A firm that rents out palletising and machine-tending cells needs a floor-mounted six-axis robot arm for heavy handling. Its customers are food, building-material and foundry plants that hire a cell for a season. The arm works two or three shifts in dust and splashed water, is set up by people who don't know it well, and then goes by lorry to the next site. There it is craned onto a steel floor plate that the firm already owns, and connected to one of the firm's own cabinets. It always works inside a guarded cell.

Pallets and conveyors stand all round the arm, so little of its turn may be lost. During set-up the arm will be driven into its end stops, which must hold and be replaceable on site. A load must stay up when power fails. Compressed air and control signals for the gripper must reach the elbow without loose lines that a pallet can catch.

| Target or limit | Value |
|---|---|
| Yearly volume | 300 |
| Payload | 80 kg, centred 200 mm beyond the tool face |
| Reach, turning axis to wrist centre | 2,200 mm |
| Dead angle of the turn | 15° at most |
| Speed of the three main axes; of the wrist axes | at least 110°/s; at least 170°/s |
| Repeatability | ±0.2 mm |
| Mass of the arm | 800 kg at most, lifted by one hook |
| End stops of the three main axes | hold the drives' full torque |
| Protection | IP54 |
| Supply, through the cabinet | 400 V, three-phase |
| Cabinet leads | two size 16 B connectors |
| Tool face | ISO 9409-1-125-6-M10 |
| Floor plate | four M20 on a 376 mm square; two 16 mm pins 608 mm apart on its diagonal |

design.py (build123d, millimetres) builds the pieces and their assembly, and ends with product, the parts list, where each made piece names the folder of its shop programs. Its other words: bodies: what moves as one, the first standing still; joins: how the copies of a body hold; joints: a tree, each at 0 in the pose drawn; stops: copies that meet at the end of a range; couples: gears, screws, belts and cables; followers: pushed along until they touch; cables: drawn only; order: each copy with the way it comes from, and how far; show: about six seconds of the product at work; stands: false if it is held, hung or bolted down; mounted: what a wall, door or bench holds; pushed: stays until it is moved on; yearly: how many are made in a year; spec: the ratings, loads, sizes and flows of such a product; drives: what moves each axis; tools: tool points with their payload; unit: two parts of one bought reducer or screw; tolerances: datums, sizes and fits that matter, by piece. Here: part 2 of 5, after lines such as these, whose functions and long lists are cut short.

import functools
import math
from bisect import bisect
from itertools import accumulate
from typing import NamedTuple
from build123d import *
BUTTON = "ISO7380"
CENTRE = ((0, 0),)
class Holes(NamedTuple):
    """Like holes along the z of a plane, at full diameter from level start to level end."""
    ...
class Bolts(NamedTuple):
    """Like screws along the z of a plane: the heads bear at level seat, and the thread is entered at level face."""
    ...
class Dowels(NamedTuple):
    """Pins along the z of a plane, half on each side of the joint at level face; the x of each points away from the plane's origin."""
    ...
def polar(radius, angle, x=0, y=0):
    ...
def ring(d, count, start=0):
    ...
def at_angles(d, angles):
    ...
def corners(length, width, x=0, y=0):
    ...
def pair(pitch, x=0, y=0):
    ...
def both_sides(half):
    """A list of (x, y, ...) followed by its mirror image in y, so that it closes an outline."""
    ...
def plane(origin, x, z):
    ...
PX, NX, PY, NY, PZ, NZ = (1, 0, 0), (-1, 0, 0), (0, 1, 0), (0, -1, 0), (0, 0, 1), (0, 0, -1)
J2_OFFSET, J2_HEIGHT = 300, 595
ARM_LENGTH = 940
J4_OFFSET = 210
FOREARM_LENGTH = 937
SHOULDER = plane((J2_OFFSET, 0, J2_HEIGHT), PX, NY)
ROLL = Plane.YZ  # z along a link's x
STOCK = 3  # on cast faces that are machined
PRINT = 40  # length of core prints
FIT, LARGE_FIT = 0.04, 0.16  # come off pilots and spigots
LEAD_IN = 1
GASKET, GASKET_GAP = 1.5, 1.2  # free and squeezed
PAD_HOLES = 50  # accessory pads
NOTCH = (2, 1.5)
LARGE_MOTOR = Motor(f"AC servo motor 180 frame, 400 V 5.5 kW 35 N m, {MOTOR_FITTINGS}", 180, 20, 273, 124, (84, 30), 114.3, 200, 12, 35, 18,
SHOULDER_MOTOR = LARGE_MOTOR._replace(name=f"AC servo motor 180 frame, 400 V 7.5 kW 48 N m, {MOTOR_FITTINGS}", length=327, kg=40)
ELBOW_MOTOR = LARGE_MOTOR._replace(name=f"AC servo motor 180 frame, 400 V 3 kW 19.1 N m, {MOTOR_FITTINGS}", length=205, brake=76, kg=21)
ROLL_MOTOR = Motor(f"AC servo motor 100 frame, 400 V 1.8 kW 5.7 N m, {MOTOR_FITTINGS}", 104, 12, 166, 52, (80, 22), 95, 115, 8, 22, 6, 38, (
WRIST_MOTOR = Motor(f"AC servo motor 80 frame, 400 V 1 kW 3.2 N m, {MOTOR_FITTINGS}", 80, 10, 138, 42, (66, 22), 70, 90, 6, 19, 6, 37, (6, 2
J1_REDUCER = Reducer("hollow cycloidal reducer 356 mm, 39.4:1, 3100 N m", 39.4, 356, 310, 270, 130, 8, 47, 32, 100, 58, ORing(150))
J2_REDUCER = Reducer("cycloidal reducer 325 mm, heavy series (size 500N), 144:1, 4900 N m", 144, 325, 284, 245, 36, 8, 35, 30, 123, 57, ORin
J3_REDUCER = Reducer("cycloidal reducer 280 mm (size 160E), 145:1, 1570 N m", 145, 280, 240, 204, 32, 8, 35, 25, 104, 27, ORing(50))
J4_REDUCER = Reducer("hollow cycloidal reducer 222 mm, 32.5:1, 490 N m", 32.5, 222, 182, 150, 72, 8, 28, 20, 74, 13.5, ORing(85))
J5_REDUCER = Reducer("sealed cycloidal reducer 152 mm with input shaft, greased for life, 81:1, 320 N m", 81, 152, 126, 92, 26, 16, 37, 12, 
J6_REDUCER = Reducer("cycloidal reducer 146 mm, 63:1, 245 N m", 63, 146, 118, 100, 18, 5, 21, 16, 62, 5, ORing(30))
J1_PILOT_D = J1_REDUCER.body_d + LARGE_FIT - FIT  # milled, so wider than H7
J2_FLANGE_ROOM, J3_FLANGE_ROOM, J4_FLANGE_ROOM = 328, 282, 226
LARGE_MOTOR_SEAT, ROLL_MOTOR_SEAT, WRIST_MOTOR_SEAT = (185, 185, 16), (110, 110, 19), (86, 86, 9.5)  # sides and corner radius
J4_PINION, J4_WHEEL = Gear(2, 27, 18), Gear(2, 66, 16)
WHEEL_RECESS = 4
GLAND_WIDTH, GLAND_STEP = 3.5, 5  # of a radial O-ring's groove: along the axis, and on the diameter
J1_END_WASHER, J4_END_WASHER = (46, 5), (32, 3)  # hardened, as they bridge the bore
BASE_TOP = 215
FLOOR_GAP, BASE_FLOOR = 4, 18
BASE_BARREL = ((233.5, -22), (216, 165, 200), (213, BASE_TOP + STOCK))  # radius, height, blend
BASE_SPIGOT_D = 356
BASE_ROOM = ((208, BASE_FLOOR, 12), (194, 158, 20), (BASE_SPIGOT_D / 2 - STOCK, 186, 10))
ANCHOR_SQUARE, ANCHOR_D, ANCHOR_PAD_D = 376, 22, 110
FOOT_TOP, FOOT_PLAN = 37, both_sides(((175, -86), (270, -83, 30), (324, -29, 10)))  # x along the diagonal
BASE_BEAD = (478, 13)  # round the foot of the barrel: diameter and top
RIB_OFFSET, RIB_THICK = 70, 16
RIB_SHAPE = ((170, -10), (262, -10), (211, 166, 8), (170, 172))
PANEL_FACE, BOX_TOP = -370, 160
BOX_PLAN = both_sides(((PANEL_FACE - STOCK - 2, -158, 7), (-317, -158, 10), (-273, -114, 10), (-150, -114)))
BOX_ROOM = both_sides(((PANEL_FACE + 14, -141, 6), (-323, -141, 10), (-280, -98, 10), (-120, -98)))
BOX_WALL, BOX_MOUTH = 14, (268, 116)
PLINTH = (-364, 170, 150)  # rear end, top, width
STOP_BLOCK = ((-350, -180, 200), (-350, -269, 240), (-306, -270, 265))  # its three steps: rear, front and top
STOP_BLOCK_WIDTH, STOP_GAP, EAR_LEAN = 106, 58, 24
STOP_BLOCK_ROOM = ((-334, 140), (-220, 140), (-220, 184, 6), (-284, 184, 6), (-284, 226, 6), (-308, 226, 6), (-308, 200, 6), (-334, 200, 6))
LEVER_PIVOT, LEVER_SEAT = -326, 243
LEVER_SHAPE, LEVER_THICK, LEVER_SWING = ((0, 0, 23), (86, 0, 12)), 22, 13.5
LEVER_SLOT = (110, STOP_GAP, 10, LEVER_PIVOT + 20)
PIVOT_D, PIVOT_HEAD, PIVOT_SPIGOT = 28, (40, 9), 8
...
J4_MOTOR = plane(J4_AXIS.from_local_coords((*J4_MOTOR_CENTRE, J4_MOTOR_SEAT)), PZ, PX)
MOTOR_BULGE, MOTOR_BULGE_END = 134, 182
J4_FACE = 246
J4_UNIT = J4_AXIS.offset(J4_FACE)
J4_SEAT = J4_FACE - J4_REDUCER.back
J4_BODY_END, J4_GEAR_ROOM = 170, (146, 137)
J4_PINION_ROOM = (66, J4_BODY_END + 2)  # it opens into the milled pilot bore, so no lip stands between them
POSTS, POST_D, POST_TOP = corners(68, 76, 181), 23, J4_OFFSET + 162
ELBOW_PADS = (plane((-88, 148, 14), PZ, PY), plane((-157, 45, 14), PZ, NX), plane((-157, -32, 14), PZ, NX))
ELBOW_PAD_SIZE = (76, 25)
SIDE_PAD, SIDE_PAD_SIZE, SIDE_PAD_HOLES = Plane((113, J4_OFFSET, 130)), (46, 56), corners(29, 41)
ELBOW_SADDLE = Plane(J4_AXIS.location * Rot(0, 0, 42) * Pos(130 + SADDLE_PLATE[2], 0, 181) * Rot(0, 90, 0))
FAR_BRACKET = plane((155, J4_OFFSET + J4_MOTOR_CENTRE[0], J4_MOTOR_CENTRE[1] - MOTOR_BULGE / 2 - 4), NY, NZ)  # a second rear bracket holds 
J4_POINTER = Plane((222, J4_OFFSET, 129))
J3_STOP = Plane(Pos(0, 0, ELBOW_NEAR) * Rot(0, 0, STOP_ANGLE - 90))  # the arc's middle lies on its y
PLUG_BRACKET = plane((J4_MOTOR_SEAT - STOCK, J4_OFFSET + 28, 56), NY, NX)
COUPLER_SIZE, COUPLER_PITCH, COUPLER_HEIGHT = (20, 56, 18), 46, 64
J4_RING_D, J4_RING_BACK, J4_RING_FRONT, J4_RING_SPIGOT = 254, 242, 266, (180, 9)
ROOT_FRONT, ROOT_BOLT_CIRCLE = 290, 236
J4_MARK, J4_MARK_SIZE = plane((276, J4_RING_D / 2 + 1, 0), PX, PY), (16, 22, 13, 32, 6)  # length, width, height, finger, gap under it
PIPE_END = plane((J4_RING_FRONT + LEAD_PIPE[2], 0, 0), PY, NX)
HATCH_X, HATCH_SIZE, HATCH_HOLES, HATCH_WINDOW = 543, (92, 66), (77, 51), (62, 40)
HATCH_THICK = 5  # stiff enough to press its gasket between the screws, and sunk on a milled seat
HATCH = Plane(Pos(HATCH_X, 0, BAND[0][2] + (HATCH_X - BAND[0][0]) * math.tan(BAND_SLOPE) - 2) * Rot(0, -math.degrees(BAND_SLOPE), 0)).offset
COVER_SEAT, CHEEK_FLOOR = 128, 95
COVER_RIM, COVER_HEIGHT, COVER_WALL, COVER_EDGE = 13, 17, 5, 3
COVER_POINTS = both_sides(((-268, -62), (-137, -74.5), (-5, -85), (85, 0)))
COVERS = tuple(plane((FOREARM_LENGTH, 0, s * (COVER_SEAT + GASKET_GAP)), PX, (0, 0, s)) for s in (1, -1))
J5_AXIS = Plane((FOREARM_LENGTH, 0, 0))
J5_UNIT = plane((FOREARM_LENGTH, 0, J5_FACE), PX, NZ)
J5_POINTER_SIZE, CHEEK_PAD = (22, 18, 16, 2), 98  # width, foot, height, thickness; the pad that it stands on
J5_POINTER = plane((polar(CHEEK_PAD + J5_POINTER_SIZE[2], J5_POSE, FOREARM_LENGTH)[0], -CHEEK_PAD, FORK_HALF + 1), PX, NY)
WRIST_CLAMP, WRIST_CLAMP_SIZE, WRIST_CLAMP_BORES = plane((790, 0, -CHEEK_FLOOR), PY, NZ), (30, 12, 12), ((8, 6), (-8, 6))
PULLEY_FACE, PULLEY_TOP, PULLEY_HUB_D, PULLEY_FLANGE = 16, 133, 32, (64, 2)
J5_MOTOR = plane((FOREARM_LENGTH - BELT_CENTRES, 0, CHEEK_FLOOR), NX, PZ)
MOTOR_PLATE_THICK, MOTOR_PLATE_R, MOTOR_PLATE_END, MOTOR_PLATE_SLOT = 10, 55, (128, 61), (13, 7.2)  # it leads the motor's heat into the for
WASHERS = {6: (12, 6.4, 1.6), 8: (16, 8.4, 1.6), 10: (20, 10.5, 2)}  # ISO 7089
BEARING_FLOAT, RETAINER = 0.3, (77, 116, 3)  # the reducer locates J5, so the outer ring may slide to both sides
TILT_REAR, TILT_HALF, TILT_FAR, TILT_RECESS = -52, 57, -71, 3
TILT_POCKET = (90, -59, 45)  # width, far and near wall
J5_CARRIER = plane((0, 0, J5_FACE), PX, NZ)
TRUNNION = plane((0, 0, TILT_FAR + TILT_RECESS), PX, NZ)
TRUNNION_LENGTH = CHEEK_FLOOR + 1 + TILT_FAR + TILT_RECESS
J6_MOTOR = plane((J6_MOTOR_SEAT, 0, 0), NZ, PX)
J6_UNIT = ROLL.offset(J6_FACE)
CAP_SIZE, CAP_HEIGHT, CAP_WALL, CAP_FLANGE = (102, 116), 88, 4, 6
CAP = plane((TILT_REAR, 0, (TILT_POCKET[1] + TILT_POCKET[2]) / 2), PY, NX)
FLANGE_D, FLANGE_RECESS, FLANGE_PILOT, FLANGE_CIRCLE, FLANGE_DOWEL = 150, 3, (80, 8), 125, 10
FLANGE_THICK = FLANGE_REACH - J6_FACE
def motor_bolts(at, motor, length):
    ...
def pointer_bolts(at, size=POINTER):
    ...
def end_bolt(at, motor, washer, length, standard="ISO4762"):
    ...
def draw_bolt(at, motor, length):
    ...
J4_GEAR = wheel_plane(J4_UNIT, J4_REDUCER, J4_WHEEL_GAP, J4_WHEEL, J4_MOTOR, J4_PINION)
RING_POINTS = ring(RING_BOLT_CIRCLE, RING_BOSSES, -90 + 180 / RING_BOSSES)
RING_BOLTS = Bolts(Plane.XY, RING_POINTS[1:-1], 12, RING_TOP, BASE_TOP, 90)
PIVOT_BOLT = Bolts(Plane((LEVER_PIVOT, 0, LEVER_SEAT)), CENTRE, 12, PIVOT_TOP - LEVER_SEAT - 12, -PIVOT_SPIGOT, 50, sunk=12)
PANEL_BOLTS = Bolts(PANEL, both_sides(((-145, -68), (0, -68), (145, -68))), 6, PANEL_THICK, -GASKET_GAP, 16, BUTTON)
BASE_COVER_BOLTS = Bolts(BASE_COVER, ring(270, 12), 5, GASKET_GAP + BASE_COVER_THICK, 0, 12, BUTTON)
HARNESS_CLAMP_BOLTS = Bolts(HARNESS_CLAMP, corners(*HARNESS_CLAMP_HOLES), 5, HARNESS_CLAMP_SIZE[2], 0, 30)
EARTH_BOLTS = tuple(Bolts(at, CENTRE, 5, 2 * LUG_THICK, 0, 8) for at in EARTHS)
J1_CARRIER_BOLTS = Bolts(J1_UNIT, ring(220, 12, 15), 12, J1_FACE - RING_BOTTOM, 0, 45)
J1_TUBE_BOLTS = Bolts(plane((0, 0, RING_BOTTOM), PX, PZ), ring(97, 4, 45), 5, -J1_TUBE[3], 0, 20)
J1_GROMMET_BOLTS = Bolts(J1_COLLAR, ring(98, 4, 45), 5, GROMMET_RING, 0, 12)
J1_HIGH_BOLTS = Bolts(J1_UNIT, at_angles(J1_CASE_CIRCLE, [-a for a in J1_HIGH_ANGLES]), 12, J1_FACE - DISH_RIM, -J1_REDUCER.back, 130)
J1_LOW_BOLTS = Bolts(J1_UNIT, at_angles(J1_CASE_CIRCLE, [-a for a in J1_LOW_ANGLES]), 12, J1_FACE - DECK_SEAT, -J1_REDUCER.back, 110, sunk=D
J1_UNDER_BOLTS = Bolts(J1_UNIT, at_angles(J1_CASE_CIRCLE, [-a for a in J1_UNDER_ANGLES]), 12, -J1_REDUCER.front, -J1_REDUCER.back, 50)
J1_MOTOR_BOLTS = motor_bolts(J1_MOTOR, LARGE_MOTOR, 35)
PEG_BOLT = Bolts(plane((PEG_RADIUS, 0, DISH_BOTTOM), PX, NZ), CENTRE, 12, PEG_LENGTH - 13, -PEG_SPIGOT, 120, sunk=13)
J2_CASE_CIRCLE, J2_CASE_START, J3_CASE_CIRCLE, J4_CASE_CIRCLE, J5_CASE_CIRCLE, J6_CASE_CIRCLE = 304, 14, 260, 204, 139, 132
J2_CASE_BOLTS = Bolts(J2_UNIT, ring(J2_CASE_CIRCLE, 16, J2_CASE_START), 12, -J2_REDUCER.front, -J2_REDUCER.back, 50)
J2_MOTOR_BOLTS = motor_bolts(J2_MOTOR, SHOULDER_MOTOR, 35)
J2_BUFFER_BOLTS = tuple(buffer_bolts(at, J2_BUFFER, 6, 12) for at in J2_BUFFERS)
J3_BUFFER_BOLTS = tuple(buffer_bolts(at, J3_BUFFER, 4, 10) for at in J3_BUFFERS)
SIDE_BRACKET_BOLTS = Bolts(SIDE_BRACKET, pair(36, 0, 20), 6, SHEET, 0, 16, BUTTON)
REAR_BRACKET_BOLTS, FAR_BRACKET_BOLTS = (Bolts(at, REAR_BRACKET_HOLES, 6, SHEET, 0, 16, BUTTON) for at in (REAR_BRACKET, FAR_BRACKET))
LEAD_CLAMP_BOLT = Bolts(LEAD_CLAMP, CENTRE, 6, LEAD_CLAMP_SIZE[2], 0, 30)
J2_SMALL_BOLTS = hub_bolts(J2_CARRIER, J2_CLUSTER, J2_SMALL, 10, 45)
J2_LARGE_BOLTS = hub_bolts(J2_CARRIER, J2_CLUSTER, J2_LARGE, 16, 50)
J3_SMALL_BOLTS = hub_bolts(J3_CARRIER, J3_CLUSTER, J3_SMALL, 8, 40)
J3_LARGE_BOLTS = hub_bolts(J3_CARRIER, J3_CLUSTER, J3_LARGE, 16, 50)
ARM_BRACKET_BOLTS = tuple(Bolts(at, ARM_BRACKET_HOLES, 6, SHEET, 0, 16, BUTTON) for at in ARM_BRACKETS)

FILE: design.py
J3_MOTOR_BOLTS = motor_bolts(J3_MOTOR, ELBOW_MOTOR, 35)
STOP_BOLTS = Bolts(J3_STOP, at_angles(2 * STOP_RADIUS, (76, 104)), 8, STOP_THICK - 8, 0, 45, sunk=8)
J4_CASE_BOLTS = Bolts(J4_UNIT, ring(J4_CASE_CIRCLE, 12, 15), 8, -J4_REDUCER.front, -J4_REDUCER.back, 35)
J4_WHEEL_BOLTS = Bolts(J4_GEAR, ring(58, 6), 5, 6, J4_WHEEL.width - WHEEL_RECESS, 16, sunk=6)
J4_MOTOR_BOLTS = motor_bolts(J4_MOTOR, ROLL_MOTOR, 22)
PLUG_BRACKET_BOLTS = Bolts(PLUG_BRACKET, pair(44, 0, 22), 5, SHEET, 0, 12)
COUPLERS = Plane(PLUG_BRACKET.location * Pos(0, SHEET, COUPLER_HEIGHT) * Rot(-90, 0, 0))
COUPLER_BOLTS = Bolts(COUPLERS, sum((pair(COUPLER_SIZE[0] + 7, x) for x, _ in pair(COUPLER_PITCH)), ()), 3, 3, 0, 6)
J4_CARRIER_BOLTS = Bolts(ROLL.offset(J4_FACE), ring(120, 9), 10, J4_RING_FRONT - J4_FACE + WASHERS[10][2], 0, 35)
J4_TUBE_BOLTS = Bolts(plane((J4_RING_FRONT, 0, 0), PY, NX), ring(56, 4, 45), 4, -J4_TUBE[3], 0, 20)
J4_GROMMET_BOLTS = Bolts(PIPE_END, ring(81, 4), 4, -PIPE_HEAD[3] - GROMMET_RING, -PIPE_HEAD[3], 8)
ROOT_BOLTS = Bolts(ROLL, ring(ROOT_BOLT_CIRCLE, 10, 90), 8, ROOT_FRONT + WASHERS[8][2], J4_RING_FRONT, 40)
J4_MARK_BOLTS = Bolts(J4_MARK, both_sides(((0, -5.5),)), 4, J4_MARK_SIZE[2] - 4, 0, 16, sunk=4)
HATCH_BOLTS = Bolts(HATCH, corners(*HATCH_HOLES), 5, GASKET_GAP + HATCH_THICK, 0, 14, BUTTON)
COVER_BOLTS = tuple(Bolts(at, COVER_POINTS, 5, COVER_HEIGHT - 5, -GASKET_GAP, 25, sunk=5) for at in COVERS)
J5_CASE_BOLTS = Bolts(J5_UNIT, ring(J5_CASE_CIRCLE, 8, 22.5), 6, -J5_REDUCER.back, -J5_REDUCER.front, 22)
J5_CARRIER_BOLTS = Bolts(J5_CARRIER, at_angles(70, [side * a for side in (1, -1) for a in (45, 75, 105, 135)]), 8, 8 - J5_REDUCER.length, 0, 60, sunk=8)
J5_MOTOR_BOLTS = motor_bolts(J5_MOTOR, WRIST_MOTOR, 20)
MOTOR_PLATE_BOLTS = Bolts(J5_MOTOR, corners(38, 92, -93), 6, MOTOR_PLATE_THICK + WASHERS[6][2], 0, 20)
WRIST_CLAMP_BOLT = Bolts(WRIST_CLAMP, CENTRE, 5, WRIST_CLAMP_SIZE[2], 0, 20)
J5_POINTER_BOLTS = Bolts(J5_POINTER, pair(11, 0, 12.5), 4, J5_POINTER_SIZE[3], 0, 8, BUTTON)
RETAINER_BOLTS = Bolts(plane((FOREARM_LENGTH, 0, -CHEEK_FLOOR), PX, NZ), ring(102, 4, 45), 5, RETAINER[2], 0, 12)
TRUNNION_BOLTS = Bolts(TRUNNION, ring(46, 6), 5, TRUNNION_LENGTH - 6, 0, 30, sunk=6)
J6_CASE_BOLTS = Bolts(J6_UNIT, ring(J6_CASE_CIRCLE, 8, 22.5), 5, -J6_REDUCER.front - 6, -J6_REDUCER.back, 20, sunk=6)
J6_MOTOR_BOLTS = motor_bolts(J6_MOTOR, WRIST_MOTOR, 20)
CAP_BOLTS = Bolts(CAP, corners(118, 76), 5, GASKET_GAP + CAP_FLANGE, 0, 14)
FLANGE_BOLTS = Bolts(J6_UNIT, ring(58, 6), 8, FLANGE_THICK - FLANGE_PILOT[1] - 8, 0, 20, sunk=8)
J1_END_BOLT = end_bolt(J1_MOTOR, LARGE_MOTOR, J1_END_WASHER, 20)
J4_END_BOLT = end_bolt(J4_MOTOR, ROLL_MOTOR, J4_END_WASHER, 16)
PULLEY_BOLTS = tuple(end_bolt(at, WRIST_MOTOR, PULLEY_FLANGE, 16, BUTTON) for at in (J5_MOTOR, J5_AXIS.offset(CHEEK_FLOOR)))
J2_DRAW_BOLT, J3_DRAW_BOLT, J6_DRAW_BOLT = draw_bolt(J2_MOTOR, SHOULDER_MOTOR, 80), draw_bolt(J3_MOTOR, ELBOW_MOTOR, 80), draw_bolt(J6_MOTOR, WRIST_MOTOR, 60)
TOOL_HOLES = Holes(Plane.XY, ring(FLANGE_CIRCLE, 6, 30), FLANGE_THICK, FLANGE_THICK - 16, 10, "tap")
TOOL_DOWEL = Holes(Plane.XY, ((FLANGE_CIRCLE / 2, 0),), FLANGE_THICK, FLANGE_THICK - 12, FLANGE_DOWEL, "ream")

# Diamond pins clock the reducers' cases and carriers, which close pilots centre; two back up J5's screws
# Round dowels clock the base ring and the forearm's root, whose spigots have play, and take the shear of the J3 stop
LARGE_DOWEL, DOWEL, WRIST_DOWEL, SMALL_DOWEL = (12, 24), (10, 24), (8, 14), (5, 12)
# A diamond pin is pressed in with its relieved sides toward and away from the pilot, so that its hole may lie 0.18 nearer or further
DIAMOND_PLAY, DIAMOND_LAND, DIAMOND_WAIST = 0.06, 1 / 6, 2 / 3  # comes off the head; width of a land and across the relief, as shares of the diameter
DIAMOND_GRIP = 0.02  # interference of the ground p6 shank in its H7 hole
CASE_DOWELS = {
    "J1": Dowels(J1_UNIT, ring(J1_CASE_CIRCLE, 1, -90), DOWEL, -J1_REDUCER.back, -1),  # on the line of the gears' centres
    "J2": Dowels(J2_UNIT, ring(J2_CASE_CIRCLE, 1, J2_CASE_START + 78.75), DOWEL, -J2_REDUCER.back, -1),
    "J3": Dowels(J3_UNIT, ring(J3_CASE_CIRCLE, 1, 225), DOWEL, -J3_REDUCER.back, -1),
    "J4": Dowels(J4_UNIT, ring(J4_CASE_CIRCLE, 1), SMALL_DOWEL, -J4_REDUCER.back, -1),
    "J5": Dowels(J5_UNIT, ring(J5_CASE_CIRCLE, 1), SMALL_DOWEL, -J5_REDUCER.front),  # J5 alone is screwed down wholly from the input's side
    "J6": Dowels(J6_UNIT, ring(J6_CASE_CIRCLE, 1), SMALL_DOWEL, -J6_REDUCER.back, -1),
}
CARRIER_DOWELS = {
    "J1": Dowels(J1_UNIT, ring(220, 1), DOWEL),
    "J2": Dowels(J2_CARRIER, ring(200, 1, J2_CLUSTER + 60), LARGE_DOWEL),
    "J3": Dowels(J3_CARRIER, ring(168, 1, J3_CLUSTER + 60), DOWEL),
    "J4": Dowels(J4_CARRIER_BOLTS.at, ring(120, 1, 20), WRIST_DOWEL),
    "J5": Dowels(J5_CARRIER, pair(70), WRIST_DOWEL),
    "J6": Dowels(J6_UNIT, ring(80, 1, 30), WRIST_DOWEL),
}
RING_DOWEL = Dowels(Plane.XY, ring(396, 1), DOWEL, BASE_TOP)
STOP_DOWELS = Dowels(J3_STOP, at_angles(2 * STOP_RADIUS, (69, 111)), DOWEL)
STOP_DOWEL_POSITION = 0.02  # both are round, so their holes are held to this zone in the stop and in the housing
ROOT_DOWEL = Dowels(ROLL, ring(224, 1, 108), WRIST_DOWEL, J4_RING_FRONT)
# Two pins lock the trunnion. Their holes are reamed through it into the tilt housing once the bearing has centred it and its screws are tight
TRUNNION_PINS = Dowels(TRUNNION, both_sides(((0, -23),)), (6, 32), 8)  # the level is that of their middle
TRUNNION_PIN_HOLES = Holes(TRUNNION, TRUNNION_PINS.points, TRUNNION_LENGTH, TILT_FAR + TILT_RECESS - TILT_POCKET[1] - 1, 6, "ream")

# ---------------------------------------------------------------- sketches and features

CUT, KEEP = Mode.SUBTRACT, Mode.INTERSECT


def joined(ends, middles):
    """A face from pairs of points that arcs join (through their middle points), with lines from pair to pair."""
    edges = []
    for (a, b), middle, (following, _) in zip(ends, middles, (*ends[1:], ends[0])):
        if (a - b).length > 1e-6:
            edges.append(Edge.make_three_point_arc(a, middle, b))
        if (b - following).length > 1e-6:
            edges.append(Edge.make_line(b, following))
    face = Face(Wire(edges))
    return face if face.normal_at().Z > 0 else -face


def outline(points):
    """A face through corners (x, y) or (x, y, radius)."""
    spots = [Vector(p[0], p[1]) for p in points]
    ends, middles = [], []
    for k, (here, point) in enumerate(zip(spots, points)):
        back, ahead = (spots[k - 1] - here).normalized(), (spots[(k + 1) % len(spots)] - here).normalized()
        half, radius = math.radians(back.get_angle(ahead)) / 2, point[2] if len(point) > 2 else 0
        ends.append((here + back * (radius / math.tan(half)), here + ahead * (radius / math.tan(half))))
        middles.append(here + (back + ahead).normalized() * (radius / math.sin(half) - radius))
    return joined(ends, middles)


def wrap(circles, grow=0):
    """The face that a band encloses when it is laid counter-clockwise round circles (x, y, radius)."""
    sides = [math.atan2(b[1] - a[1], b[0] - a[0]) - math.acos((a[2] - b[2]) / math.dist(a[:2], b[:2])) for a, b in zip(circles, (*circles[1:], circles[0]))]
    ends, middles = [], []
    for k, (x, y, r) in enumerate(circles):
        first, sweep = math.degrees(sides[k - 1]), math.degrees(sides[k] - sides[k - 1]) % 360
        a, middle, b = (Vector(*polar(r + grow, first + sweep * f, x, y)) for f in (0, 0.5, 1))
        ends.append((a, b))
        middles.append(middle)
    return joined(ends, middles)


def oblong(length, width, radius=0, x=0, y=0):
    return outline([(*p, radius) for p in corners(length, width, x, y)])


def oval(length, width, x=0, y=0):
    return wrap([(*p, width / 2) for p in pair(length - width, x, y)])


def circle(d, x=0, y=0):
    return Face(Wire.make_circle(d / 2, Plane((x, y, 0))))


def sector(inner, outer, first, last, round_ends=False):
    """A piece of a ring between two angles."""
    a, b, c, d = (Vector(*polar(r, angle)) for r, angle in ((outer, first), (outer, last), (inner, last), (inner, first)))
    arcs = [Edge.make_three_point_arc(p, polar(r, (first + last) / 2), q) for p, r, q in ((a, outer, b), (c, inner, d))]
    if round_ends:
        tips = [polar((outer - inner) / 2, angle + turn, *polar((outer + inner) / 2, angle)) for angle, turn in ((last, 90), (first, -90))]
        caps = [Edge.make_three_point_arc(p, tip, q) for p, tip, q in zip((b, d), tips, (c, a))]
    else:
        caps = [Edge.make_line(b, c), Edge.make_line(d, a)]
    return Face(Wire([arcs[0], caps[0], arcs[1], caps[1]]))


def prism(sketch, start, end, at=Plane.XY, mode=Mode.ADD, draft=0):
    """Extrudes a face, or several, from one level of a plane to another; draft narrows it toward the end."""
    foot, way = at.offset(start), at.z_dir * math.copysign(1, end - start)
    faces = [foot * face for face in (sketch if isinstance(sketch, list) else [sketch])]
    if not draft:
        return extrude(faces, amount=abs(end - start), dir=way, mode=mode)
    solids = [Solid.extrude(face, way * abs(end - start)) for face in faces]
    return add([s.draft([f for f in s.faces() if abs(f.normal_at().dot(way)) < 0.5], Plane(foot.origin, z_dir=way), draft) for s in solids], mode=mode)


def disc(d, start, end, at=Plane.XY, mode=Mode.ADD, points=CENTRE, draft=0):
    return prism([circle(d, *p) for p in points], start, end, at, mode, draft)


def turned(profile, at=Plane.XY, mode=Mode.ADD):
    """Revolves corners (radius, z) or (radius, z, blend) about the plane's z."""
    return revolve(at * (Plane.XZ * outline(profile)), Axis(at.origin, at.z_dir), mode=mode)


def bore(d, mouth, floor, at=Plane.XY, over=0):
    """A machined seat with a lead-in at its mouth."""
    way, r = math.copysign(1, floor - mouth), d / 2
    above = [(r + LEAD_IN, mouth - way * over)] if over else []
    turned([(0, mouth - way * over), *above, (r + LEAD_IN, mouth), (r, mouth + way * LEAD_IN), (r, floor), (0, floor)], at, CUT)


def drill(*groups):
    """Cuts groups of Holes, each with its drill's point."""
    cutters = []
    for holes in groups:
        r, tip, mouth = holes.d / 2, holes.drill / 2, holes.sink[0] / 2 if holes.sink else holes.d / 2
        steps = [(0, -STOCK), (mouth, -STOCK)]
        steps += [(mouth, holes.sink[1]), (r, holes.sink[1])] if holes.sink else []
        steps += {"tap": [(r, holes.depth), (tip, holes.depth)], "ream": [(r, holes.drill_depth)]}.get(holes.kind, [])
        steps += [(tip, holes.drill_depth), (0, holes.drill_depth + 0.6 * tip)]
        cutter = Solid.revolve(Plane.XZ * outline([(x, holes.start + holes.way * z) for x, z in steps]), 360, Axis.Z)
        cutters += [cutter.moved(holes.at.location * Pos(*p)) for p in holes.points]
    add(cutters, mode=CUT)


def pad_holes(at, pitch=PAD_HOLES, d=6, depth=10):
    return Holes(at, pair(pitch), 0, -depth, d, "tap")


def edges_at(part, level, at=Plane.XY):
    """The edges that lie in one level of a plane."""
    return [e for e in part.edges() if all(abs(at.to_local_coords(e @ t).Z - level) < 1e-4 for t in (0, 0.37, 1))]


def rounded_prism(sketch, start, end, radius, at=Plane.XY, draft=0):
    """A boss whose end has rounded edges, ready to be added."""
    with BuildPart() as boss:
        prism(sketch, start, end, at, draft=draft)
        fillet(edges_at(boss, end, at), radius)
    return boss.part


def blend(part, radius):
    """Rounds the corners where the last feature met the part."""
    fillet(part.edges(Select.NEW), radius)


def section(x, y0, y1, z0, z1, n, mid, slope):
    """The outline across X at x: y0 to y1 wide at height mid, z0 to z1 high. n (above, below): 2 an ellipse, 6 nearly square."""
    y, half, edges = (y0 + y1) / 2, (y1 - y0) / 2, []
    for high, power in zip((z1 - mid, z0 - mid), n):
        lean = min(slope * abs(high), 0.6 * half)
        turns = [k * math.pi / 400 for k in range(401)]
        rise = [abs(math.sin(t)) ** (2 / power) if 0 < k < 400 else 0 for k, t in enumerate(turns)]
        fine = [Vector(x, y + (half - lean * r) * math.copysign(abs(math.cos(t)) ** (2 / power), math.cos(t)), mid + high * r) for t, r in zip(turns, rise)]
        run = [0, *accumulate((b - a).length for a, b in zip(fine, fine[1:]))]
        spots = [(bisect(run, s := run[-1] * k / 12) - 1, s) for k in range(1, 12)]
        points = [fine[0], *(fine[i] + (fine[i + 1] - fine[i]) * ((s - run[i]) / (run[i + 1] - run[i])) for i, s in spots), fine[-1]]
        ways = [Vector(0, -lean, way * high).normalized() * (run[-1] / 12) for way in (1, -1)]
        edges.append(Edge.make_spline(points, ways, parameters=list(range(13)), scale=False))
    return Wire(edges)


def barrel(row, depth):
    """Rows that close an end over depth as a barrel about z, which narrows at its tip for draft."""
    x, y0, y1, z0, z1, n, mid = row
    y, rows = (y0 + y1) / 2, []
    for f in (0.12, 0.2, 0.3, 0.4, 0.5, 0.6, 0.7, 0.8, 0.87, 0.93, 0.97, 0.99, 1):
        high = 1 - (1 - f) ** 4 * 1.3
        rows.append((x + depth * (1 - math.sqrt(1 - f * f)), y + (y0 - y) * f, y + (y1 - y) * f, mid + (z0 - mid) * high, mid + (z1 - mid) * high, n, mid))
    return rows


def even(rows):
    """Rows at even steps, on curves that pass through the given ones and never overshoot them."""
    flat = [(*r[:5], *(r[5] if isinstance(r[5], tuple) else (r[5], r[5])), r[6]) for r in rows]
    steps = [math.hypot(b[0] - a[0], max(abs(v - u) for u, v in zip(a[1:5], b[1:5]))) for a, b in zip(flat, flat[1:])]
    rates = [[(v - u) / h for u, v in zip(a, b)] for a, b, h in zip(flat, flat[1:], steps)]
    slopes = [rates[0], *([2 * p * q / (p + q) if p * q > 0 else 0 for p, q in zip(a, b)] for a, b in zip(rates, rates[1:])), rates[-1]]
    out, count = [], 40
    for i in range(count):
        s, k = i * sum(steps) / (count - 1), 0
        while k < len(steps) - 1 and s > steps[k]:
            s, k = s - steps[k], k + 1
        t, h = s / steps[k], steps[k]
        r = [(1 + 2 * t) * (1 - t) ** 2 * a + t * (1 - t) ** 2 * h * p + t * t * (3 - 2 * t) * b + t * t * (t - 1) * h * q for a, b, p, q in zip(flat[k], flat[k + 1], slopes[k], slopes[k + 1])]
        out.append((*r[:5], (r[5], r[6]), r[7]))
    return out


def flowing(rows, wall=0, start=None, end=None, draft=1.5):
    """A smooth solid along X through rows (x, y0, y1, z0, z1, n, mid), with barrel ends; with wall, the room inside it."""
    rows = list(rows)
    if wall:
        near = [(rows[max(k - 1, 0)], rows[min(k + 1, len(rows) - 1)]) for k in range(len(rows))]
        rows = [(r[0], *(r[i] + wall * math.hypot(1, (b[i] - a[i]) / (b[0] - a[0])) * (1 if i % 2 else -1) for i in range(1, 5)), *r[5:]) for r, (a, b) in zip(rows, near)]
    if start:
        rows = barrel(rows[0], start[0]) + rows[1:]
    if end:
        rows = rows[:-1] + barrel(rows[-1], -end[0])[::-1]
    rows = even(rows)
    near = [(rows[max(k - 1, 0)], rows[min(k + 1, len(rows) - 1)]) for k in range(len(rows))]
    steep = [min(math.hypot(1, max(abs(b[1] - a[1]), abs(b[2] - a[2])) / (b[0] - a[0])), 4) for a, b in near]
    return Solid.make_loft([section(*r, math.tan(math.radians(draft)) * s) for r, s in zip(rows, steep)])


# ---------------------------------------------------------------- castings: a skin, the rooms that cores form, then the machined features


def rounded_rib(offset):
    with BuildPart() as rib:
        prism(oblong(200, RIB_THICK, x=200, y=offset), RIB_SHAPE[0][1], BASE_TOP, draft=1)
        prism(outline(RIB_SHAPE), -100, 100, Plane.XZ, KEEP)
        fillet([e for e in rib.edges().filter_by(Axis.Y, reverse=True) if e.center().X > RIB_SHAPE[0][0] + 1 and e.center().Z > 0], 4)
    return rib.part

def stop_ears():
    """The top step of the stop block, whose rear leans forward."""
    rear, front, top = STOP_BLOCK[-1]
    ends = ((PLINTH[1] - 5, rear - EAR_LEAN, STOP_BLOCK_WIDTH - 1), (top, rear, STOP_BLOCK_WIDTH - 4.5))
    with BuildPart() as ears:
        loft([Plane.XY.offset(z) * oblong(front - back - 2, width, 7, (front + back) / 2) for z, back, width in ends], ruled=True)
        fillet(edges_at(ears, top), 3)
    return ears.part


def stop_block():
    """On the connector box: the seat of the J1 stop lever, and the two ears that end its swing."""
    with BuildPart() as block:
        add(rounded_prism(oblong(200, PLINTH[2], 10, PLINTH[0] + 100), BOX_TOP - 10, PLINTH[1], 3, draft=2))
        for k, (rear, front, top) in enumerate(STOP_BLOCK[:-1]):
            add(rounded_prism(oblong(front - rear - k, STOP_BLOCK_WIDTH - k / 2, 7, (front + rear) / 2), PLINTH[1] - 5, top, 3, draft=1))
            blend(block, 3)
        add(stop_ears())
        blend(block, 3)
        prism(oblong(60, STOP_GAP - 2 * STOCK + 2, x=STOP_BLOCK[-1][0] + 20), STOP_BLOCK[-1][2], LEVER_SEAT + STOCK, mode=CUT, draft=2)
        disc(2 * LEVER_SHAPE[0][2] - 4, LEVER_SEAT - 6, LEVER_SEAT + STOCK, points=((LEVER_PIVOT, 0),), draft=2)
    return block.part


@functools.cache
def base_skin():
    low = RIB_SHAPE[0][1]
    # Each foot has two ribs; at the rear the connector box stands for the inner ones
    ribs = [Rot(0, 0, angle) * rounded_rib(side * RIB_OFFSET) for angle in (45, 135, 225, 315) for side in (-1, 1) if angle + side * 45 != 180]
    with BuildPart() as base:
        turned([(0, BASE_BARREL[0][1]), *BASE_BARREL, (0, BASE_TOP + STOCK)])
        add(ribs)
        blend(base, 3)
        add(rounded_prism(outline(BOX_PLAN), low, BOX_TOP, 3.5, draft=1))
        blend(base, 6)
        with PolarLocations(0, 4, 45):
            add(rounded_prism(outline(FOOT_PLAN), low, FOOT_TOP, 4, draft=2))
        fillet([e for e in base.edges(Select.NEW) if e.center().Z > FOOT_TOP - 0.01], 2.5)
        add(rounded_prism(circle(BASE_BEAD[0]), low, BASE_BEAD[1], 4, draft=2))
        add(stop_block())
        split(bisect_by=Plane.XY.offset(FLOOR_GAP))
        disc(ANCHOR_PAD_D, FLOOR_GAP, -STOCK, points=ANCHOR_HOLES.points, draft=2)
    return base.part


@functools.cache
def base_rooms():
    with BuildPart() as core:
        top = BASE_TOP + STOCK + PRINT
        opening = ((0, -PRINT), (FLOOR_OPENING / 2 - 3, -PRINT), (FLOOR_OPENING / 2, FLOOR_GAP), (FLOOR_OPENING / 2, BASE_FLOOR))
        turned([*opening, *BASE_ROOM, (BASE_ROOM[-1][0], BASE_TOP + STOCK), (BASE_ROOM[-1][0] - 3, top), (0, top)])
        prism(outline(BOX_ROOM), BASE_FLOOR, BOX_TOP - BOX_WALL)
        prism(oblong(*BOX_MOUTH, 12), -BOX_WALL - 5, PRINT, PANEL)
        prism(outline(STOP_BLOCK_ROOM), 16 - STOP_BLOCK_WIDTH / 2, STOP_BLOCK_WIDTH / 2 - 16, Plane.XZ)
        prism(oblong(20, 34, 8, y=7), -20, 0, EARTHS[0], CUT)
        prism([oblong(60, 2 * BOX_TOP, x=side * (CLAMP_RIB_GAP / 2 + 30)) for side in (1, -1)], 0, -BOX_WALL, HARNESS_CLAMP, CUT)
    return core.part


BASE_HOLES = (
    RING_BOLTS._replace(points=RING_POINTS).tapped,
    PIVOT_BOLT.tapped,
    PANEL_BOLTS.tapped,
    EARTH_BOLTS[0].tapped,
    HARNESS_CLAMP_BOLTS.tapped_through(BOX_WALL),
    BASE_COVER_BOLTS.tapped_through(BASE_FLOOR - BASE_COVER.origin.Z),
    RING_DOWEL.holes(-1),
    LOCATING_HOLES,
    DRAIN_OUTLET,
)


def make_base():
    with BuildPart() as base:
        add(base_skin())
        add(base_rooms(), mode=CUT)
        disc(ANCHOR_PAD_D + 10, 0, -STOCK - 1, mode=CUT, points=ANCHOR_HOLES.points)
        disc(BASE_COVER_RECESS, 0, BASE_COVER.origin.Z, BASE_COVER, CUT)
        disc(2 * BASE_BARREL[-1][0] + 10, BASE_TOP, BASE_TOP + STOCK + 1, mode=CUT)
        bore(BASE_SPIGOT_D, BASE_TOP, RING_BOTTOM - 10)
        bore(BASE_SPIGOT_D + GLAND_STEP, BASE_TOP, BASE_TOP - GLAND_WIDTH)
        prism(oblong(PANEL_SIZE[0] + 20, PANEL_SIZE[1] + 20), -GASKET_GAP, 2 * STOCK, PANEL, CUT)
        prism(oblong(*LEVER_SLOT), LEVER_SEAT, PIVOT_TOP, mode=CUT)
        bore(PIVOT_D, 0, -PIVOT_SPIGOT, PIVOT_BOLT.at)
        drill(ANCHOR_HOLES, BASE_HOLDING_HOLES, *BASE_HOLES)
    return base.part


RING_ROOM = (J1_REDUCER.flange_d / 2 + 4, J1_REDUCER.body_d / 2 + 6, J1_FACE + J1_REDUCER.front - 18)  # upper and lower radius, and the step under the heads of the case screws
RING_SPIGOT_END = BASE_TOP - 16


@functools.cache
def base_ring_skin():
    outer, top, spigot, floor = RING_D / 2, RING_TOP + STOCK, BASE_SPIGOT_D / 2 + STOCK, RING_HOLDING_HOLES.start
    seat, boss, tube = J1_REDUCER.carrier_d / 2, RING_UNDERSIDE[1], J1_TUBE[0] / 2 - STOCK
    with BuildPart() as base_ring:
        turned(
            [
                (tube, RING_BOTTOM - STOCK), (boss, RING_BOTTOM - STOCK), (boss + 3, floor, 3), (RING_UNDERSIDE[0] + 8, floor, 5), (spigot - 1, RING_SPIGOT_END), (spigot, BASE_TOP - STOCK),
                (outer, BASE_TOP - STOCK), (outer - 0.8, RING_NOTCH, 3), (outer - 20, RING_TOP - 6, 3), (outer - 21, top), (RING_ROOM[0] + 1, top), (RING_ROOM[0], RING_ROOM[2], 4),
                (RING_ROOM[1] + 1, RING_ROOM[2], 4), (RING_ROOM[1], J1_FACE, 3), (seat + 6, J1_FACE), (seat + 5, J1_FACE + RING_RECESS + STOCK), (seat - STOCK, J1_FACE + RING_RECESS + STOCK),
                (seat - STOCK - 0.3, J1_FACE + STOCK), (tube, J1_FACE + STOCK),
            ]
        )  # fmt: skip
        with PolarLocations(RING_BOLT_CIRCLE / 2, RING_BOSSES, 180 / RING_BOSSES):
            add(ring_boss())
    return base_ring.part


def ring_boss():
    with BuildPart() as boss:
        prism(oblong(24, RING_BOSS_WIDTH + 1, 3, (RING_D - RING_BOLT_CIRCLE) / 2 - 13.5), RING_NOTCH - 6, RING_TOP + STOCK, draft=1)
    return boss.part


RING_HOLES = (RING_BOLTS._replace(points=RING_POINTS).clear, J1_CARRIER_BOLTS.clear, J1_TUBE_BOLTS.tapped, J1_DRAIN, RING_DOWEL.holes(1), CARRIER_DOWELS["J1"].holes(1))


def make_base_ring():
    with BuildPart() as base_ring:
        add(base_ring_skin())
        disc(RING_D + 10, RING_TOP, RING_TOP + STOCK + 1, mode=CUT)
        disc(J1_REDUCER.carrier_d + 14, J1_FACE + RING_RECESS, J1_FACE + RING_RECESS + STOCK + 1, mode=CUT)
        bore(J1_REDUCER.carrier_d, J1_FACE + RING_RECESS, J1_FACE)
        spigot = (BASE_SPIGOT_D - LARGE_FIT) / 2
        turned([(spigot, RING_HOLDING_HOLES.start), (RING_D / 2 + 5, RING_HOLDING_HOLES.start), (RING_D / 2 + 5, BASE_TOP), (spigot, BASE_TOP)], mode=CUT)
        disc(2 * RING_UNDERSIDE[1] + 10, RING_BOTTOM, RING_BOTTOM - STOCK - 1, mode=CUT)
        disc(J1_TUBE[0], RING_BOTTOM, J1_FACE + 1, mode=CUT)
        bore(J1_TUBE[0] + GLAND_STEP, RING_BOTTOM, RING_BOTTOM + GLAND_WIDTH)
        drill(RING_HOLDING_HOLES, *RING_HOLES)
    return base_ring.part


def motor_bore(motor, at, depth):
    """The bore that centres a motor, with the gland of its O-ring at the mouth."""
    disc(motor.pilot, 0, depth, at, CUT)
    disc(motor.gland_d, 0, motor.o_ring.depth, at, CUT)


def pilot_core(reducer, seat, end):
    """Corners of the core round a reducer's body, which leaves stock all the way from its seat to its end."""
    r = reducer.body_d / 2 - STOCK
    return (r, seat - math.copysign(STOCK, end - seat)), (r, end)


def dish_plan(grow=0):
    return wrap([(0, 0, DISH_R), *DISH_BULGE], grow)


def far_wall():
    """The dish's wall on the far side, which rises round the J1 motor to the shoulder housing."""
    plan = [(0, 0, DISH_R), *DISH_BULGE]
    with BuildPart() as wall:
        prism(wrap(plan), DISH_RIM, FAR_WALL_SHAPE[2][1])
        x, y, r = DISH_BULGE[0]
        prism(outline([(x, -300), (300, -300), (300, 300), (x, 300)]), DISH_RIM, FAR_WALL_SHAPE[2][1], mode=CUT)
        prism(wrap([(x, y, r), (0, 0, 20), FAR_WALL_END]), DISH_RIM, FAR_WALL_SHAPE[2][1])
        prism([wrap(plan, -DISH_WALL) & oblong(600, 600, x=x - 300), wrap([(x, y, r), (0, 0, 20), FAR_WALL_END], -DISH_WALL), oblong(300, 330, x=100, y=-125)], DISH_RIM, FAR_WALL_SHAPE[2][1], mode=CUT)
        prism(outline(FAR_WALL_SHAPE), -300, 300, Plane.XZ, KEEP)
        prism(outline([(-300, DISH_RIM), (-130, DISH_RIM), (40, 419), (40, 800), (-300, 800)]), -300, 0, Plane.YZ, CUT)
    return wall.part


def shoulder_housing():
    """The barrel round the J2 reducer, on its ribbed support."""
    with BuildPart() as housing:
        prism(outline(SUPPORT_SHAPE), -SUPPORT_HALF, SUPPORT_HALF, Plane.XZ)
        fillet([e for e in housing.edges().filter_by(Axis.Y, reverse=True) if e.center().X > SUPPORT_SHAPE[0][0] + 1 and e.center().Z < SUPPORT_SHAPE[-1][1] - 1], 5)
        for side in (1, -1):
            add([rounded_prism(outline(p), side * (SUPPORT_HALF + 1), side * POCKET_FLOOR, 2.5, Plane.XZ) for p in SUPPORT_POCKETS], mode=CUT)
            blend(housing, 3)
        turned([(0, SHOULDER_FAR), (SHOULDER_D / 2, SHOULDER_FAR, 12), (SHOULDER_D / 2, SHOULDER_NEAR, 5), (0, SHOULDER_NEAR)], SHOULDER)
        prism(oblong(SHOULDER_MOTOR.frame + 4, SHOULDER_MOTOR.frame + 4, 16), SHOULDER_FAR + 2, J2_MOTOR_SEAT - STOCK, SHOULDER)
        add(rounded_prism(circle(LIFT_BOSS_D, *LIFT_BOSS), LIFT_BOSS_TOP + STOCK, J2_HEIGHT - 20, 8))
        blend(housing, 4)
        for at, side in ABUTMENTS:
            prism(outline([(x, side * y, *rest) for x, y, *rest in ABUTMENT_SHAPE]), POCKET_FLOOR - 1, ABUTMENT_TOP, at)
        disc(J2_FLANGE_ROOM + 4, SHOULDER_NEAR, ABUTMENT_TOP, SHOULDER, CUT)
    return housing.part


def motor_pad(grow=0):
    return oblong(J1_MOTOR_PAD + 2 * grow, J1_MOTOR_PAD + 2 * grow, max(14 + grow, 0), y=J1_CENTRES)


def screw_ledge(grow=0):
    """The raised seat of the long case screws."""
    return sector(J1_CASE_CIRCLE / 2 - 14 - grow, J1_CASE_CIRCLE / 2 + 14 + grow, J1_HIGH_ANGLES[0], J1_HIGH_ANGLES[-1], True)


def dish_pad_plane(x, y):
    return plane((x, y, DISH_PAD_HEIGHT), PZ, PY if y > 0 else NY)


@functools.cache
def turret_skin():
    with BuildPart() as turret:
        # Dish, open at the top
        loft([Plane.XY.offset(DISH_BOTTOM) * dish_plan(-DISH_FLARE), Plane.XY.offset(DISH_RIM) * dish_plan()], ruled=True)
        for x, y in DISH_PADS:
            add(rounded_prism(oval(*DISH_PAD_SIZE), -50, 0, 2, dish_pad_plane(x, y)))
            blend(turret, 2.5)
        flare = DISH_FLARE * (DISH_RIM - DISH_FLOOR) / (DISH_RIM - DISH_BOTTOM)
        loft([Plane.XY.offset(DISH_FLOOR) * dish_plan(-DISH_WALL - flare), Plane.XY.offset(DISH_RIM) * dish_plan(-DISH_WALL)], ruled=True, mode=CUT)
        (radius, first, arc), r = DISH_EDGE, DISH_R - 0.3
        rounding = outline([(r - 8, DISH_RIM + 0.3), (r, DISH_RIM - 0.2, radius), (r, DISH_RIM - 4.5), (r + 2, DISH_RIM - 4.5), (r + 2, DISH_RIM + 0.3)])
        revolve(Rot(0, 0, first) * (Plane.XZ * rounding), Axis.Z, arc, mode=CUT)
        add(far_wall())
        # Deck over the J1 reducer, with the seats of the motor and the case screws, and the collar round the cable tube
        turned([(0, TURRET_FACE - STOCK), (SKIRT_D / 2, TURRET_FACE - STOCK), (SKIRT_D / 2, DISH_FLOOR - 4), (DECK_D / 2, DISH_FLOOR - 4), (DECK_D / 2, DECK_TOP, 3), (0, DECK_TOP)])
        prism([motor_pad(), screw_ledge()], DISH_FLOOR - 2, DISH_RIM + STOCK)
        disc(J1_COLLAR_D, DECK_TOP, J1_COLLAR.origin.Z)
        # Near cheek and shoulder
        add(rounded_prism(outline(CHEEK_SHAPE), SUPPORT_HALF - 2 - CHEEK_THICK, SUPPORT_HALF - 2, 5, Plane.XZ))
        add(shoulder_housing())
        add(rounded_prism(circle(PEG_BOSS_D, PEG_RADIUS), DISH_BOTTOM - STOCK, DECK_TOP - 22, 5))
        # Bosses of the zero pointer and the conduit brackets
        prism(oblong(18, 26, 4, -1), -14, 0, J1_POINTER)
        prism(oblong(SIDE_BRACKET_FOOT[0] - 14, 28, 8, y=4), DISH_FLOOR - 2 - DISH_RIM, 0, SIDE_BRACKET)
        prism(oblong(SIDE_BRACKET_FOOT[0] - 14, 26, 8, y=13), -24, 0, SIDE_BRACKET)
        prism(oblong(30, 54, 8, y=37), DISH_FLOOR - 2 - REAR_BRACKET.origin.Z, 0, REAR_BRACKET)
    return turret.part


@functools.cache
def turret_rooms():
    with BuildPart() as cores:
        pilot, below = pilot_core(J1_REDUCER, TURRET_FACE, J1_BODY_END), TURRET_FACE - STOCK - PRINT
        turned([(0, below), (pilot[0][0], below), *pilot[1:], (GEAR_ROOM_D / 2 + 22, J1_BODY_END + 6, 10), (GEAR_ROOM_D / 2, GEAR_ROOM_TOP, 10), (0, GEAR_ROOM_TOP)])
        disc(J1_TUBE[0] + 6, GEAR_ROOM_TOP - 1, RING_BOTTOM + J1_TUBE[4] + 4)
        disc(J1_GROMMET[1] - 2 * STOCK, -20, 0, J1_COLLAR)
        disc(J1_GROMMET[0], -GROMMET_SEAT, PRINT, J1_COLLAR)
        turned([(0, J1_PINION_ROOM[0][1]), *J1_PINION_ROOM, (0, J1_PINION_ROOM[-1][1])], Plane((0, J1_CENTRES, 0)))
        prism(oblong(J1_MOTOR_PAD - 36, J1_MOTOR_PAD - 50, 14, y=J1_CENTRES + 7), DISH_FLOOR + 4, GEAR_ROOM_TOP + 4)
        prism(outline(SUPPORT_ROOM), 18 - SUPPORT_HALF, SUPPORT_HALF - 18, Plane.XZ)
        disc(LARGE_MOTOR.pilot - 2 * STOCK, GEAR_ROOM_TOP + 3, DISH_RIM + PRINT, points=((0, J1_CENTRES),))
        flange, pilot, motor = J2_FLANGE_ROOM / 2 - STOCK, pilot_core(J2_REDUCER, J2_SEAT, J2_BODY_END), SHOULDER_MOTOR.pilot / 2 - STOCK
        turned(
            [
                (0, SHOULDER_NEAR + PRINT), (flange, SHOULDER_NEAR + PRINT), (flange, J2_SEAT + STOCK), *pilot, (J2_ROOM[0] / 2, J2_BODY_END - 10),
                (J2_ROOM[0] / 2, J2_ROOM[1], 12), (motor, J2_ROOM[1]), (motor, J2_MOTOR_SEAT - PRINT), (0, J2_MOTOR_SEAT - PRINT),
            ],
            SHOULDER,
        )  # fmt: skip
        disc(J2_ROOM[0] - 20, J2_ROOM[1], J2_SUMP[1], SHOULDER, points=((0, -J2_SUMP[0] - 10),))
        disc(WALL_WINDOW[1], -30, 36, WALL_WINDOW[0])
    return cores.part


TURRET_HOLES = (
    J1_HIGH_BOLTS.clear,
    J1_LOW_BOLTS.clear,
    J1_UNDER_BOLTS.tapped,
    J1_MOTOR_BOLTS.tapped,
    J2_CASE_BOLTS.tapped,
    J2_MOTOR_BOLTS.tapped,
    J1_GROMMET_BOLTS.tapped,
    CASE_DOWELS["J1"].holes(-1),
    CASE_DOWELS["J2"].holes(-1),
    DISH_DRAINS,
    PEG_BOLT.tapped,
    SIDE_BRACKET_BOLTS.tapped,
    REAR_BRACKET_BOLTS.tapped,
    LEAD_CLAMP_BOLT.tapped,
    pointer_bolts(J1_POINTER).tapped,
    pointer_bolts(J2_POINTER).tapped,
    Holes(Plane.XY, (LIFT_BOSS,), LIFT_BOSS_TOP, LIFT_BOSS_TOP - 34, 20, "tap"),
    *(pad_holes(dish_pad_plane(*p), DISH_PAD_HOLES, 10, 14) for p in DISH_PADS),
)


def make_turret():
    with BuildPart() as turret:
        add(turret_skin())
        add(turret_rooms(), mode=CUT)
        # J1: seat and pilot of the reducer's case, motor seat, seal and peg
        disc(SKIRT_D + 4, TURRET_FACE, TURRET_FACE - STOCK - 1, mode=CUT)
        bore(J1_PILOT_D, TURRET_FACE, J1_BODY_END)
        disc(PEG_BOSS_D + 2, 0, STOCK + 1, PEG_BOLT.at, CUT)
        bore(PEG_CORE, 0, -PEG_SPIGOT, PEG_BOLT.at)
        prism([motor_pad(1), screw_ledge(1)], DISH_RIM, DISH_RIM + STOCK + 1, mode=CUT)
        motor_bore(LARGE_MOTOR, J1_MOTOR, DISH_RIM - GEAR_ROOM_TOP - 3)
        bore(J1_SEAL[1], GEAR_ROOM_TOP, J1_SEAL_SEAT)
        disc(J1_GROMMET[1], -20, 0, J1_COLLAR, CUT)
        # J2: the same for its reducer and motor
        disc(J2_FLANGE_ROOM, J2_SEAT, SHOULDER_NEAR + 4, SHOULDER, CUT)
        bore(J2_REDUCER.body_d, J2_SEAT, J2_BODY_END, SHOULDER)
        prism(oblong(*LARGE_MOTOR_SEAT), 0, -STOCK - 1, J2_MOTOR, CUT)
        motor_bore(SHOULDER_MOTOR, J2_MOTOR, J2_ROOM[1] + 1 - J2_MOTOR_SEAT)
        disc(LIFT_SEAT_D, LIFT_BOSS_TOP, LIFT_BOSS_TOP + STOCK + 1, mode=CUT, points=(LIFT_BOSS,))
        drill(J1_PLUGS, J2_PLUGS, *TURRET_HOLES)
    return turret.part


def j3_lug(grow=0):
    return Pos(ARM_LENGTH, 0) * sector(J3_LUG_RADII[0] - grow, J3_LUG_RADII[1] + grow, *J3_LUG_ANGLES)


def hub_pads():
    """The raised seats of the screw clusters and grease plugs."""
    faces = [circle(30, *p) for p in HUB_PLUG_POINTS]
    for x, start, patterns in zip(HUB_CENTRES, (J2_CLUSTER, J3_CLUSTER), (((J2_SMALL, 13), (J2_LARGE, 17)), ((J3_SMALL, 12), (J3_LARGE, 17)))):
        for k in range(3):
            small, large = (sector(d / 2 - r, d / 2 + r, angles[0], angles[-1], True) for (d, angles), r in patterns)
            faces.append(Pos(x, 0) * Rot(0, 0, start + 120 * k) * small.fuse(large).clean().face())
    return faces


@functools.cache
def lower_arm_skin():
    with BuildPart() as arm:
        add(flowing(ARM_ROWS, **ARM_ENDS))
        for x, d in zip(HUB_CENTRES, HUB_BOSS_D):
            disc(d + 2, HUB_FLOOR, HUB_FACE - HUB_RECESS - STOCK, points=((x, 0),), draft=2)
        for at in ARM_PADS:
            add(rounded_prism(oblong(ARM_PAD_SIZE[0] + 2, ARM_PAD_SIZE[1] + 2, 6), -16, 0, 2, at, 3))
            blend(arm, 2)
        prism(J2_LUG_AT * oblong(*J2_LUG_SIZE, 3), LUG_ROOT, J2_LUG_END, draft=LUG_DRAFT)
        curved = j3_lug(J3_LUG_STOCK).cut(*(side * oblong(40, 40, y=20) for side in J3_LUG_SIDES))
        prism(curved.face(), LUG_ROOT, J3_LUG_END, draft=LUG_DRAFT)
        for at in ARM_MARKS:
            prism(oblong(ARM_MARK_SIZE, ARM_MARK_SIZE, 2), ARM_PARTING - ARM_MARK_END, 0, at, draft=LUG_DRAFT)
    return arm.part


@functools.cache
def lower_arm_rooms():
    with BuildPart() as core:
        add(flowing(ARM_ROWS[2:-2], ARM_WALL))
        disc(470, HUB_FACE, SCOOP_FLOOR, mode=CUT, points=((0, 0), (ARM_LENGTH + 25, 0)))
        for scoop in SCOOPS:
            prism(wrap(scoop), SCOOP_FLOOR, ARM_PARTING + 150)
        for x, d in zip(HUB_CENTRES, HUB_ROOM_D):
            turned([(0, HUB_FLOOR), (d / 2 - 1, HUB_FLOOR, 3), (d / 2 + 1, SCOOP_FLOOR + 1), (0, SCOOP_FLOOR + 1)], Plane((x, 0, 0)))
        prism(hub_pads(), HUB_FLOOR - 1, HUB_PADS + STOCK, mode=CUT)
        # Seats of the conduit brackets, with a rib on each side
        for at in ARM_BRACKETS:
            prism([oblong(46, 72, 8, 40), *(oblong(70, 9, 3, 44, y) for y in (-56, 56))], SCOOP_FLOOR - 10 - at.origin.Z, 0, at, CUT)
    return core.part


ARM_HOLDING_HOLES = tuple(b.tapped._replace(end=ARM_ROWS[0][3] - b.at.origin.Z - 3) for b in ARM_BRACKET_BOLTS)
ARM_HOLES = (*(pad_holes(at) for at in ARM_PADS), *(b.tapped for b in J2_BUFFER_BOLTS + J3_BUFFER_BOLTS), *(CARRIER_DOWELS[axis].holes(1) for axis in ("J2", "J3")))

HUB_BOLTS = ((J2_SMALL_BOLTS, J2_LARGE_BOLTS), (J3_SMALL_BOLTS, J3_LARGE_BOLTS))


def make_lower_arm():
    with BuildPart() as arm:
        add(lower_arm_skin())
        add(lower_arm_rooms(), mode=CUT)
        for at, d, room, reducer in zip((J2_CARRIER, J3_CARRIER), HUB_BOSS_D, HUB_ROOM_D, (J2_REDUCER, J3_REDUCER)):
            disc(d + 6, -HUB_RECESS, -HUB_RECESS - STOCK - 1, at, CUT)
            bore(reducer.carrier_d, -HUB_RECESS, 0, at)
            disc(room - 3, HUB_PADS - HUB_FACE, HUB_PADS - HUB_FACE + STOCK + 1, at, CUT)
        prism(j3_lug(2 * J3_LUG_STOCK).cut(j3_lug()).faces(), J3_LUG_END - 1, J3_LUG_MILLED, mode=CUT)
        for at in ARM_MARKS:
            prism(oval(ARM_MARK_SIZE + NOTCH[0], NOTCH[0], ARM_MARK_SIZE / 2), 0, NOTCH[1], at, CUT)
        drill(HUB_PLUGS, *ARM_HOLDING_HOLES, *ARM_HOLES, *(b.clear for hub in HUB_BOLTS for b in hub))
    return arm.part


def rim_notch(radius, depth):
    """A zero mark in a rim, on +x."""
    return oval(2 * depth, NOTCH[0], radius)


def motor_bulge(inset=0):
    return oblong(MOTOR_BULGE - 2 * inset, MOTOR_BULGE - 2 * inset, 30 - inset, *J4_MOTOR_CENTRE)


def neck():
    """The web from the J3 hub to the front of the barrel."""
    with BuildPart() as web:
        prism(outline(NECK_SHAPE), *NECK_SIDES)
        fillet(web.edges().filter_by(Axis.Z, reverse=True), 7)
    return web.part


def neck_rib():
    """It sweeps from the J3 hub along the neck's front edge into the barrel."""
    with BuildPart() as rib:
        prism(outline(NECK_RIB), *NECK_RIB_SIDES)
        fillet(rib.edges().filter_by(Axis.Z, reverse=True), 4)
    return rib.part


def roll_barrel():
    """The barrel round the J4 drive, with the bulge of its motor; its rear edge sweeps down into the J3 hub."""
    with BuildPart() as shell:
        disc(BARREL_D, 10, BARREL_FRONT + STOCK, J4_AXIS)
        add(rounded_prism(motor_bulge(), 10, MOTOR_BULGE_END, 16, J4_AXIS))
        blend(shell, 8)
        add(neck())
        blend(shell, 6)
        prism(outline(BARREL_REAR), -200, 200, mode=CUT)
    return shell.part


@functools.cache
def elbow_housing_skin():
    with BuildPart() as elbow:
        add(roll_barrel())
        turned([(0, ELBOW_FAR), (ELBOW_HUB_D / 2, ELBOW_FAR, 10), (ELBOW_HUB_D / 2, ELBOW_NEAR + STOCK), (0, ELBOW_NEAR + STOCK)])
        blend(elbow, 3)
        add(neck_rib())
        prism(sector(STOP_ARC[0] - 10, STOP_ARC[1] + 1, STOP_ANGLE - STOP_SPAN / 2 - 1, STOP_ANGLE + STOP_SPAN / 2 + 1), NECK_SIDES[1] - 6, ELBOW_NEAR + STOCK)
        disc(LUG_CLEARANCE_D + 4, ELBOW_NEAR + STOCK, 200, mode=CUT)
        prism(oblong(ELBOW_MOTOR.frame + 4, ELBOW_MOTOR.frame + 4, 16), ELBOW_FAR + 2, J3_MOTOR_SEAT - STOCK)
        for x, z in POSTS:
            add(rounded_prism(circle(POST_D, x, z), -J4_OFFSET - 110, -POST_TOP, 2, Plane.XZ))
            blend(elbow, 4)
        for at in ELBOW_PADS:
            add(rounded_prism(oblong(*ELBOW_PAD_SIZE, 5), -50, 0, 2, at))
            blend(elbow, 3)
        add(rounded_prism(oblong(*SIDE_PAD_SIZE, 4), -16, 0, 1.5, SIDE_PAD))
        add(rounded_prism(oblong(*SADDLE_PLATE[:2], 6), -12, 0, 2, ELBOW_SADDLE.offset(-SADDLE_PLATE[2])))
        prism(oblong(18, 26, 4), -8, 0, J4_POINTER)
        prism(oblong(30, 44, 8, y=38), -8, 0, FAR_BRACKET)
    return elbow.part


def shroud_room():
    """Behind the J4 gear room: the motor, the plugs and the leads lie here."""
    with BuildPart() as room:
        disc(BARREL_D - 2 * SHROUD_WALL, -PRINT, J4_MOTOR_SEAT - STOCK, J4_AXIS)
        prism(outline(both_sides(((-58, -62, 20), (-8, -130), (140, -130)))), -PRINT, J4_MOTOR_SEAT, J4_AXIS, KEEP)
        prism(motor_bulge(SHROUD_WALL - 2), -PRINT, J4_MOTOR_SEAT - STOCK, J4_AXIS)
    return room.part


@functools.cache
def elbow_housing_rooms():
    with BuildPart() as cores:
        flange, pilot, motor = J3_FLANGE_ROOM / 2 - STOCK, pilot_core(J3_REDUCER, J3_SEAT, J3_BODY_END), ELBOW_MOTOR.pilot / 2 - STOCK
        turned(
            [
                (0, ELBOW_NEAR + PRINT), (flange, ELBOW_NEAR + PRINT), (flange, J3_SEAT + STOCK), *pilot, (J3_ROOM[0] / 2, J3_BODY_END - 6),
                (J3_ROOM[0] / 2, J3_ROOM[1], 4), (motor, J3_ROOM[1]), (motor, J3_MOTOR_SEAT - PRINT), (0, J3_MOTOR_SEAT - PRINT),
            ]
        )  # fmt: skip
        flange, pilot, tube = J4_FLANGE_ROOM / 2 - STOCK, pilot_core(J4_REDUCER, J4_SEAT, J4_BODY_END), J4_TUBE[0] / 2 + STOCK
        turned(
            [
                (0, BARREL_FRONT + PRINT), (flange, BARREL_FRONT + PRINT), (flange, J4_SEAT + STOCK), *pilot, (J4_GEAR_ROOM[0] / 2 + 8, J4_BODY_END - 8),
                (J4_GEAR_ROOM[0] / 2 + 8, J4_GEAR_ROOM[1], 5), (tube, J4_GEAR_ROOM[1]), (tube, J4_MOTOR_SEAT - 10), (0, J4_MOTOR_SEAT - 10),
            ],
            J4_AXIS,
        )  # fmt: skip
        disc(J4_PINION_ROOM[0], J4_MOTOR_SEAT - 10, J4_PINION_ROOM[1], J4_AXIS, points=(J4_MOTOR_CENTRE,))
        disc(ROLL_MOTOR.pilot - 2 * STOCK, -10, 8, J4_MOTOR)
        add(shroud_room())
        prism(outline(NECK_ROOM), *NECK_ROOM_SIDES)
    return cores.part
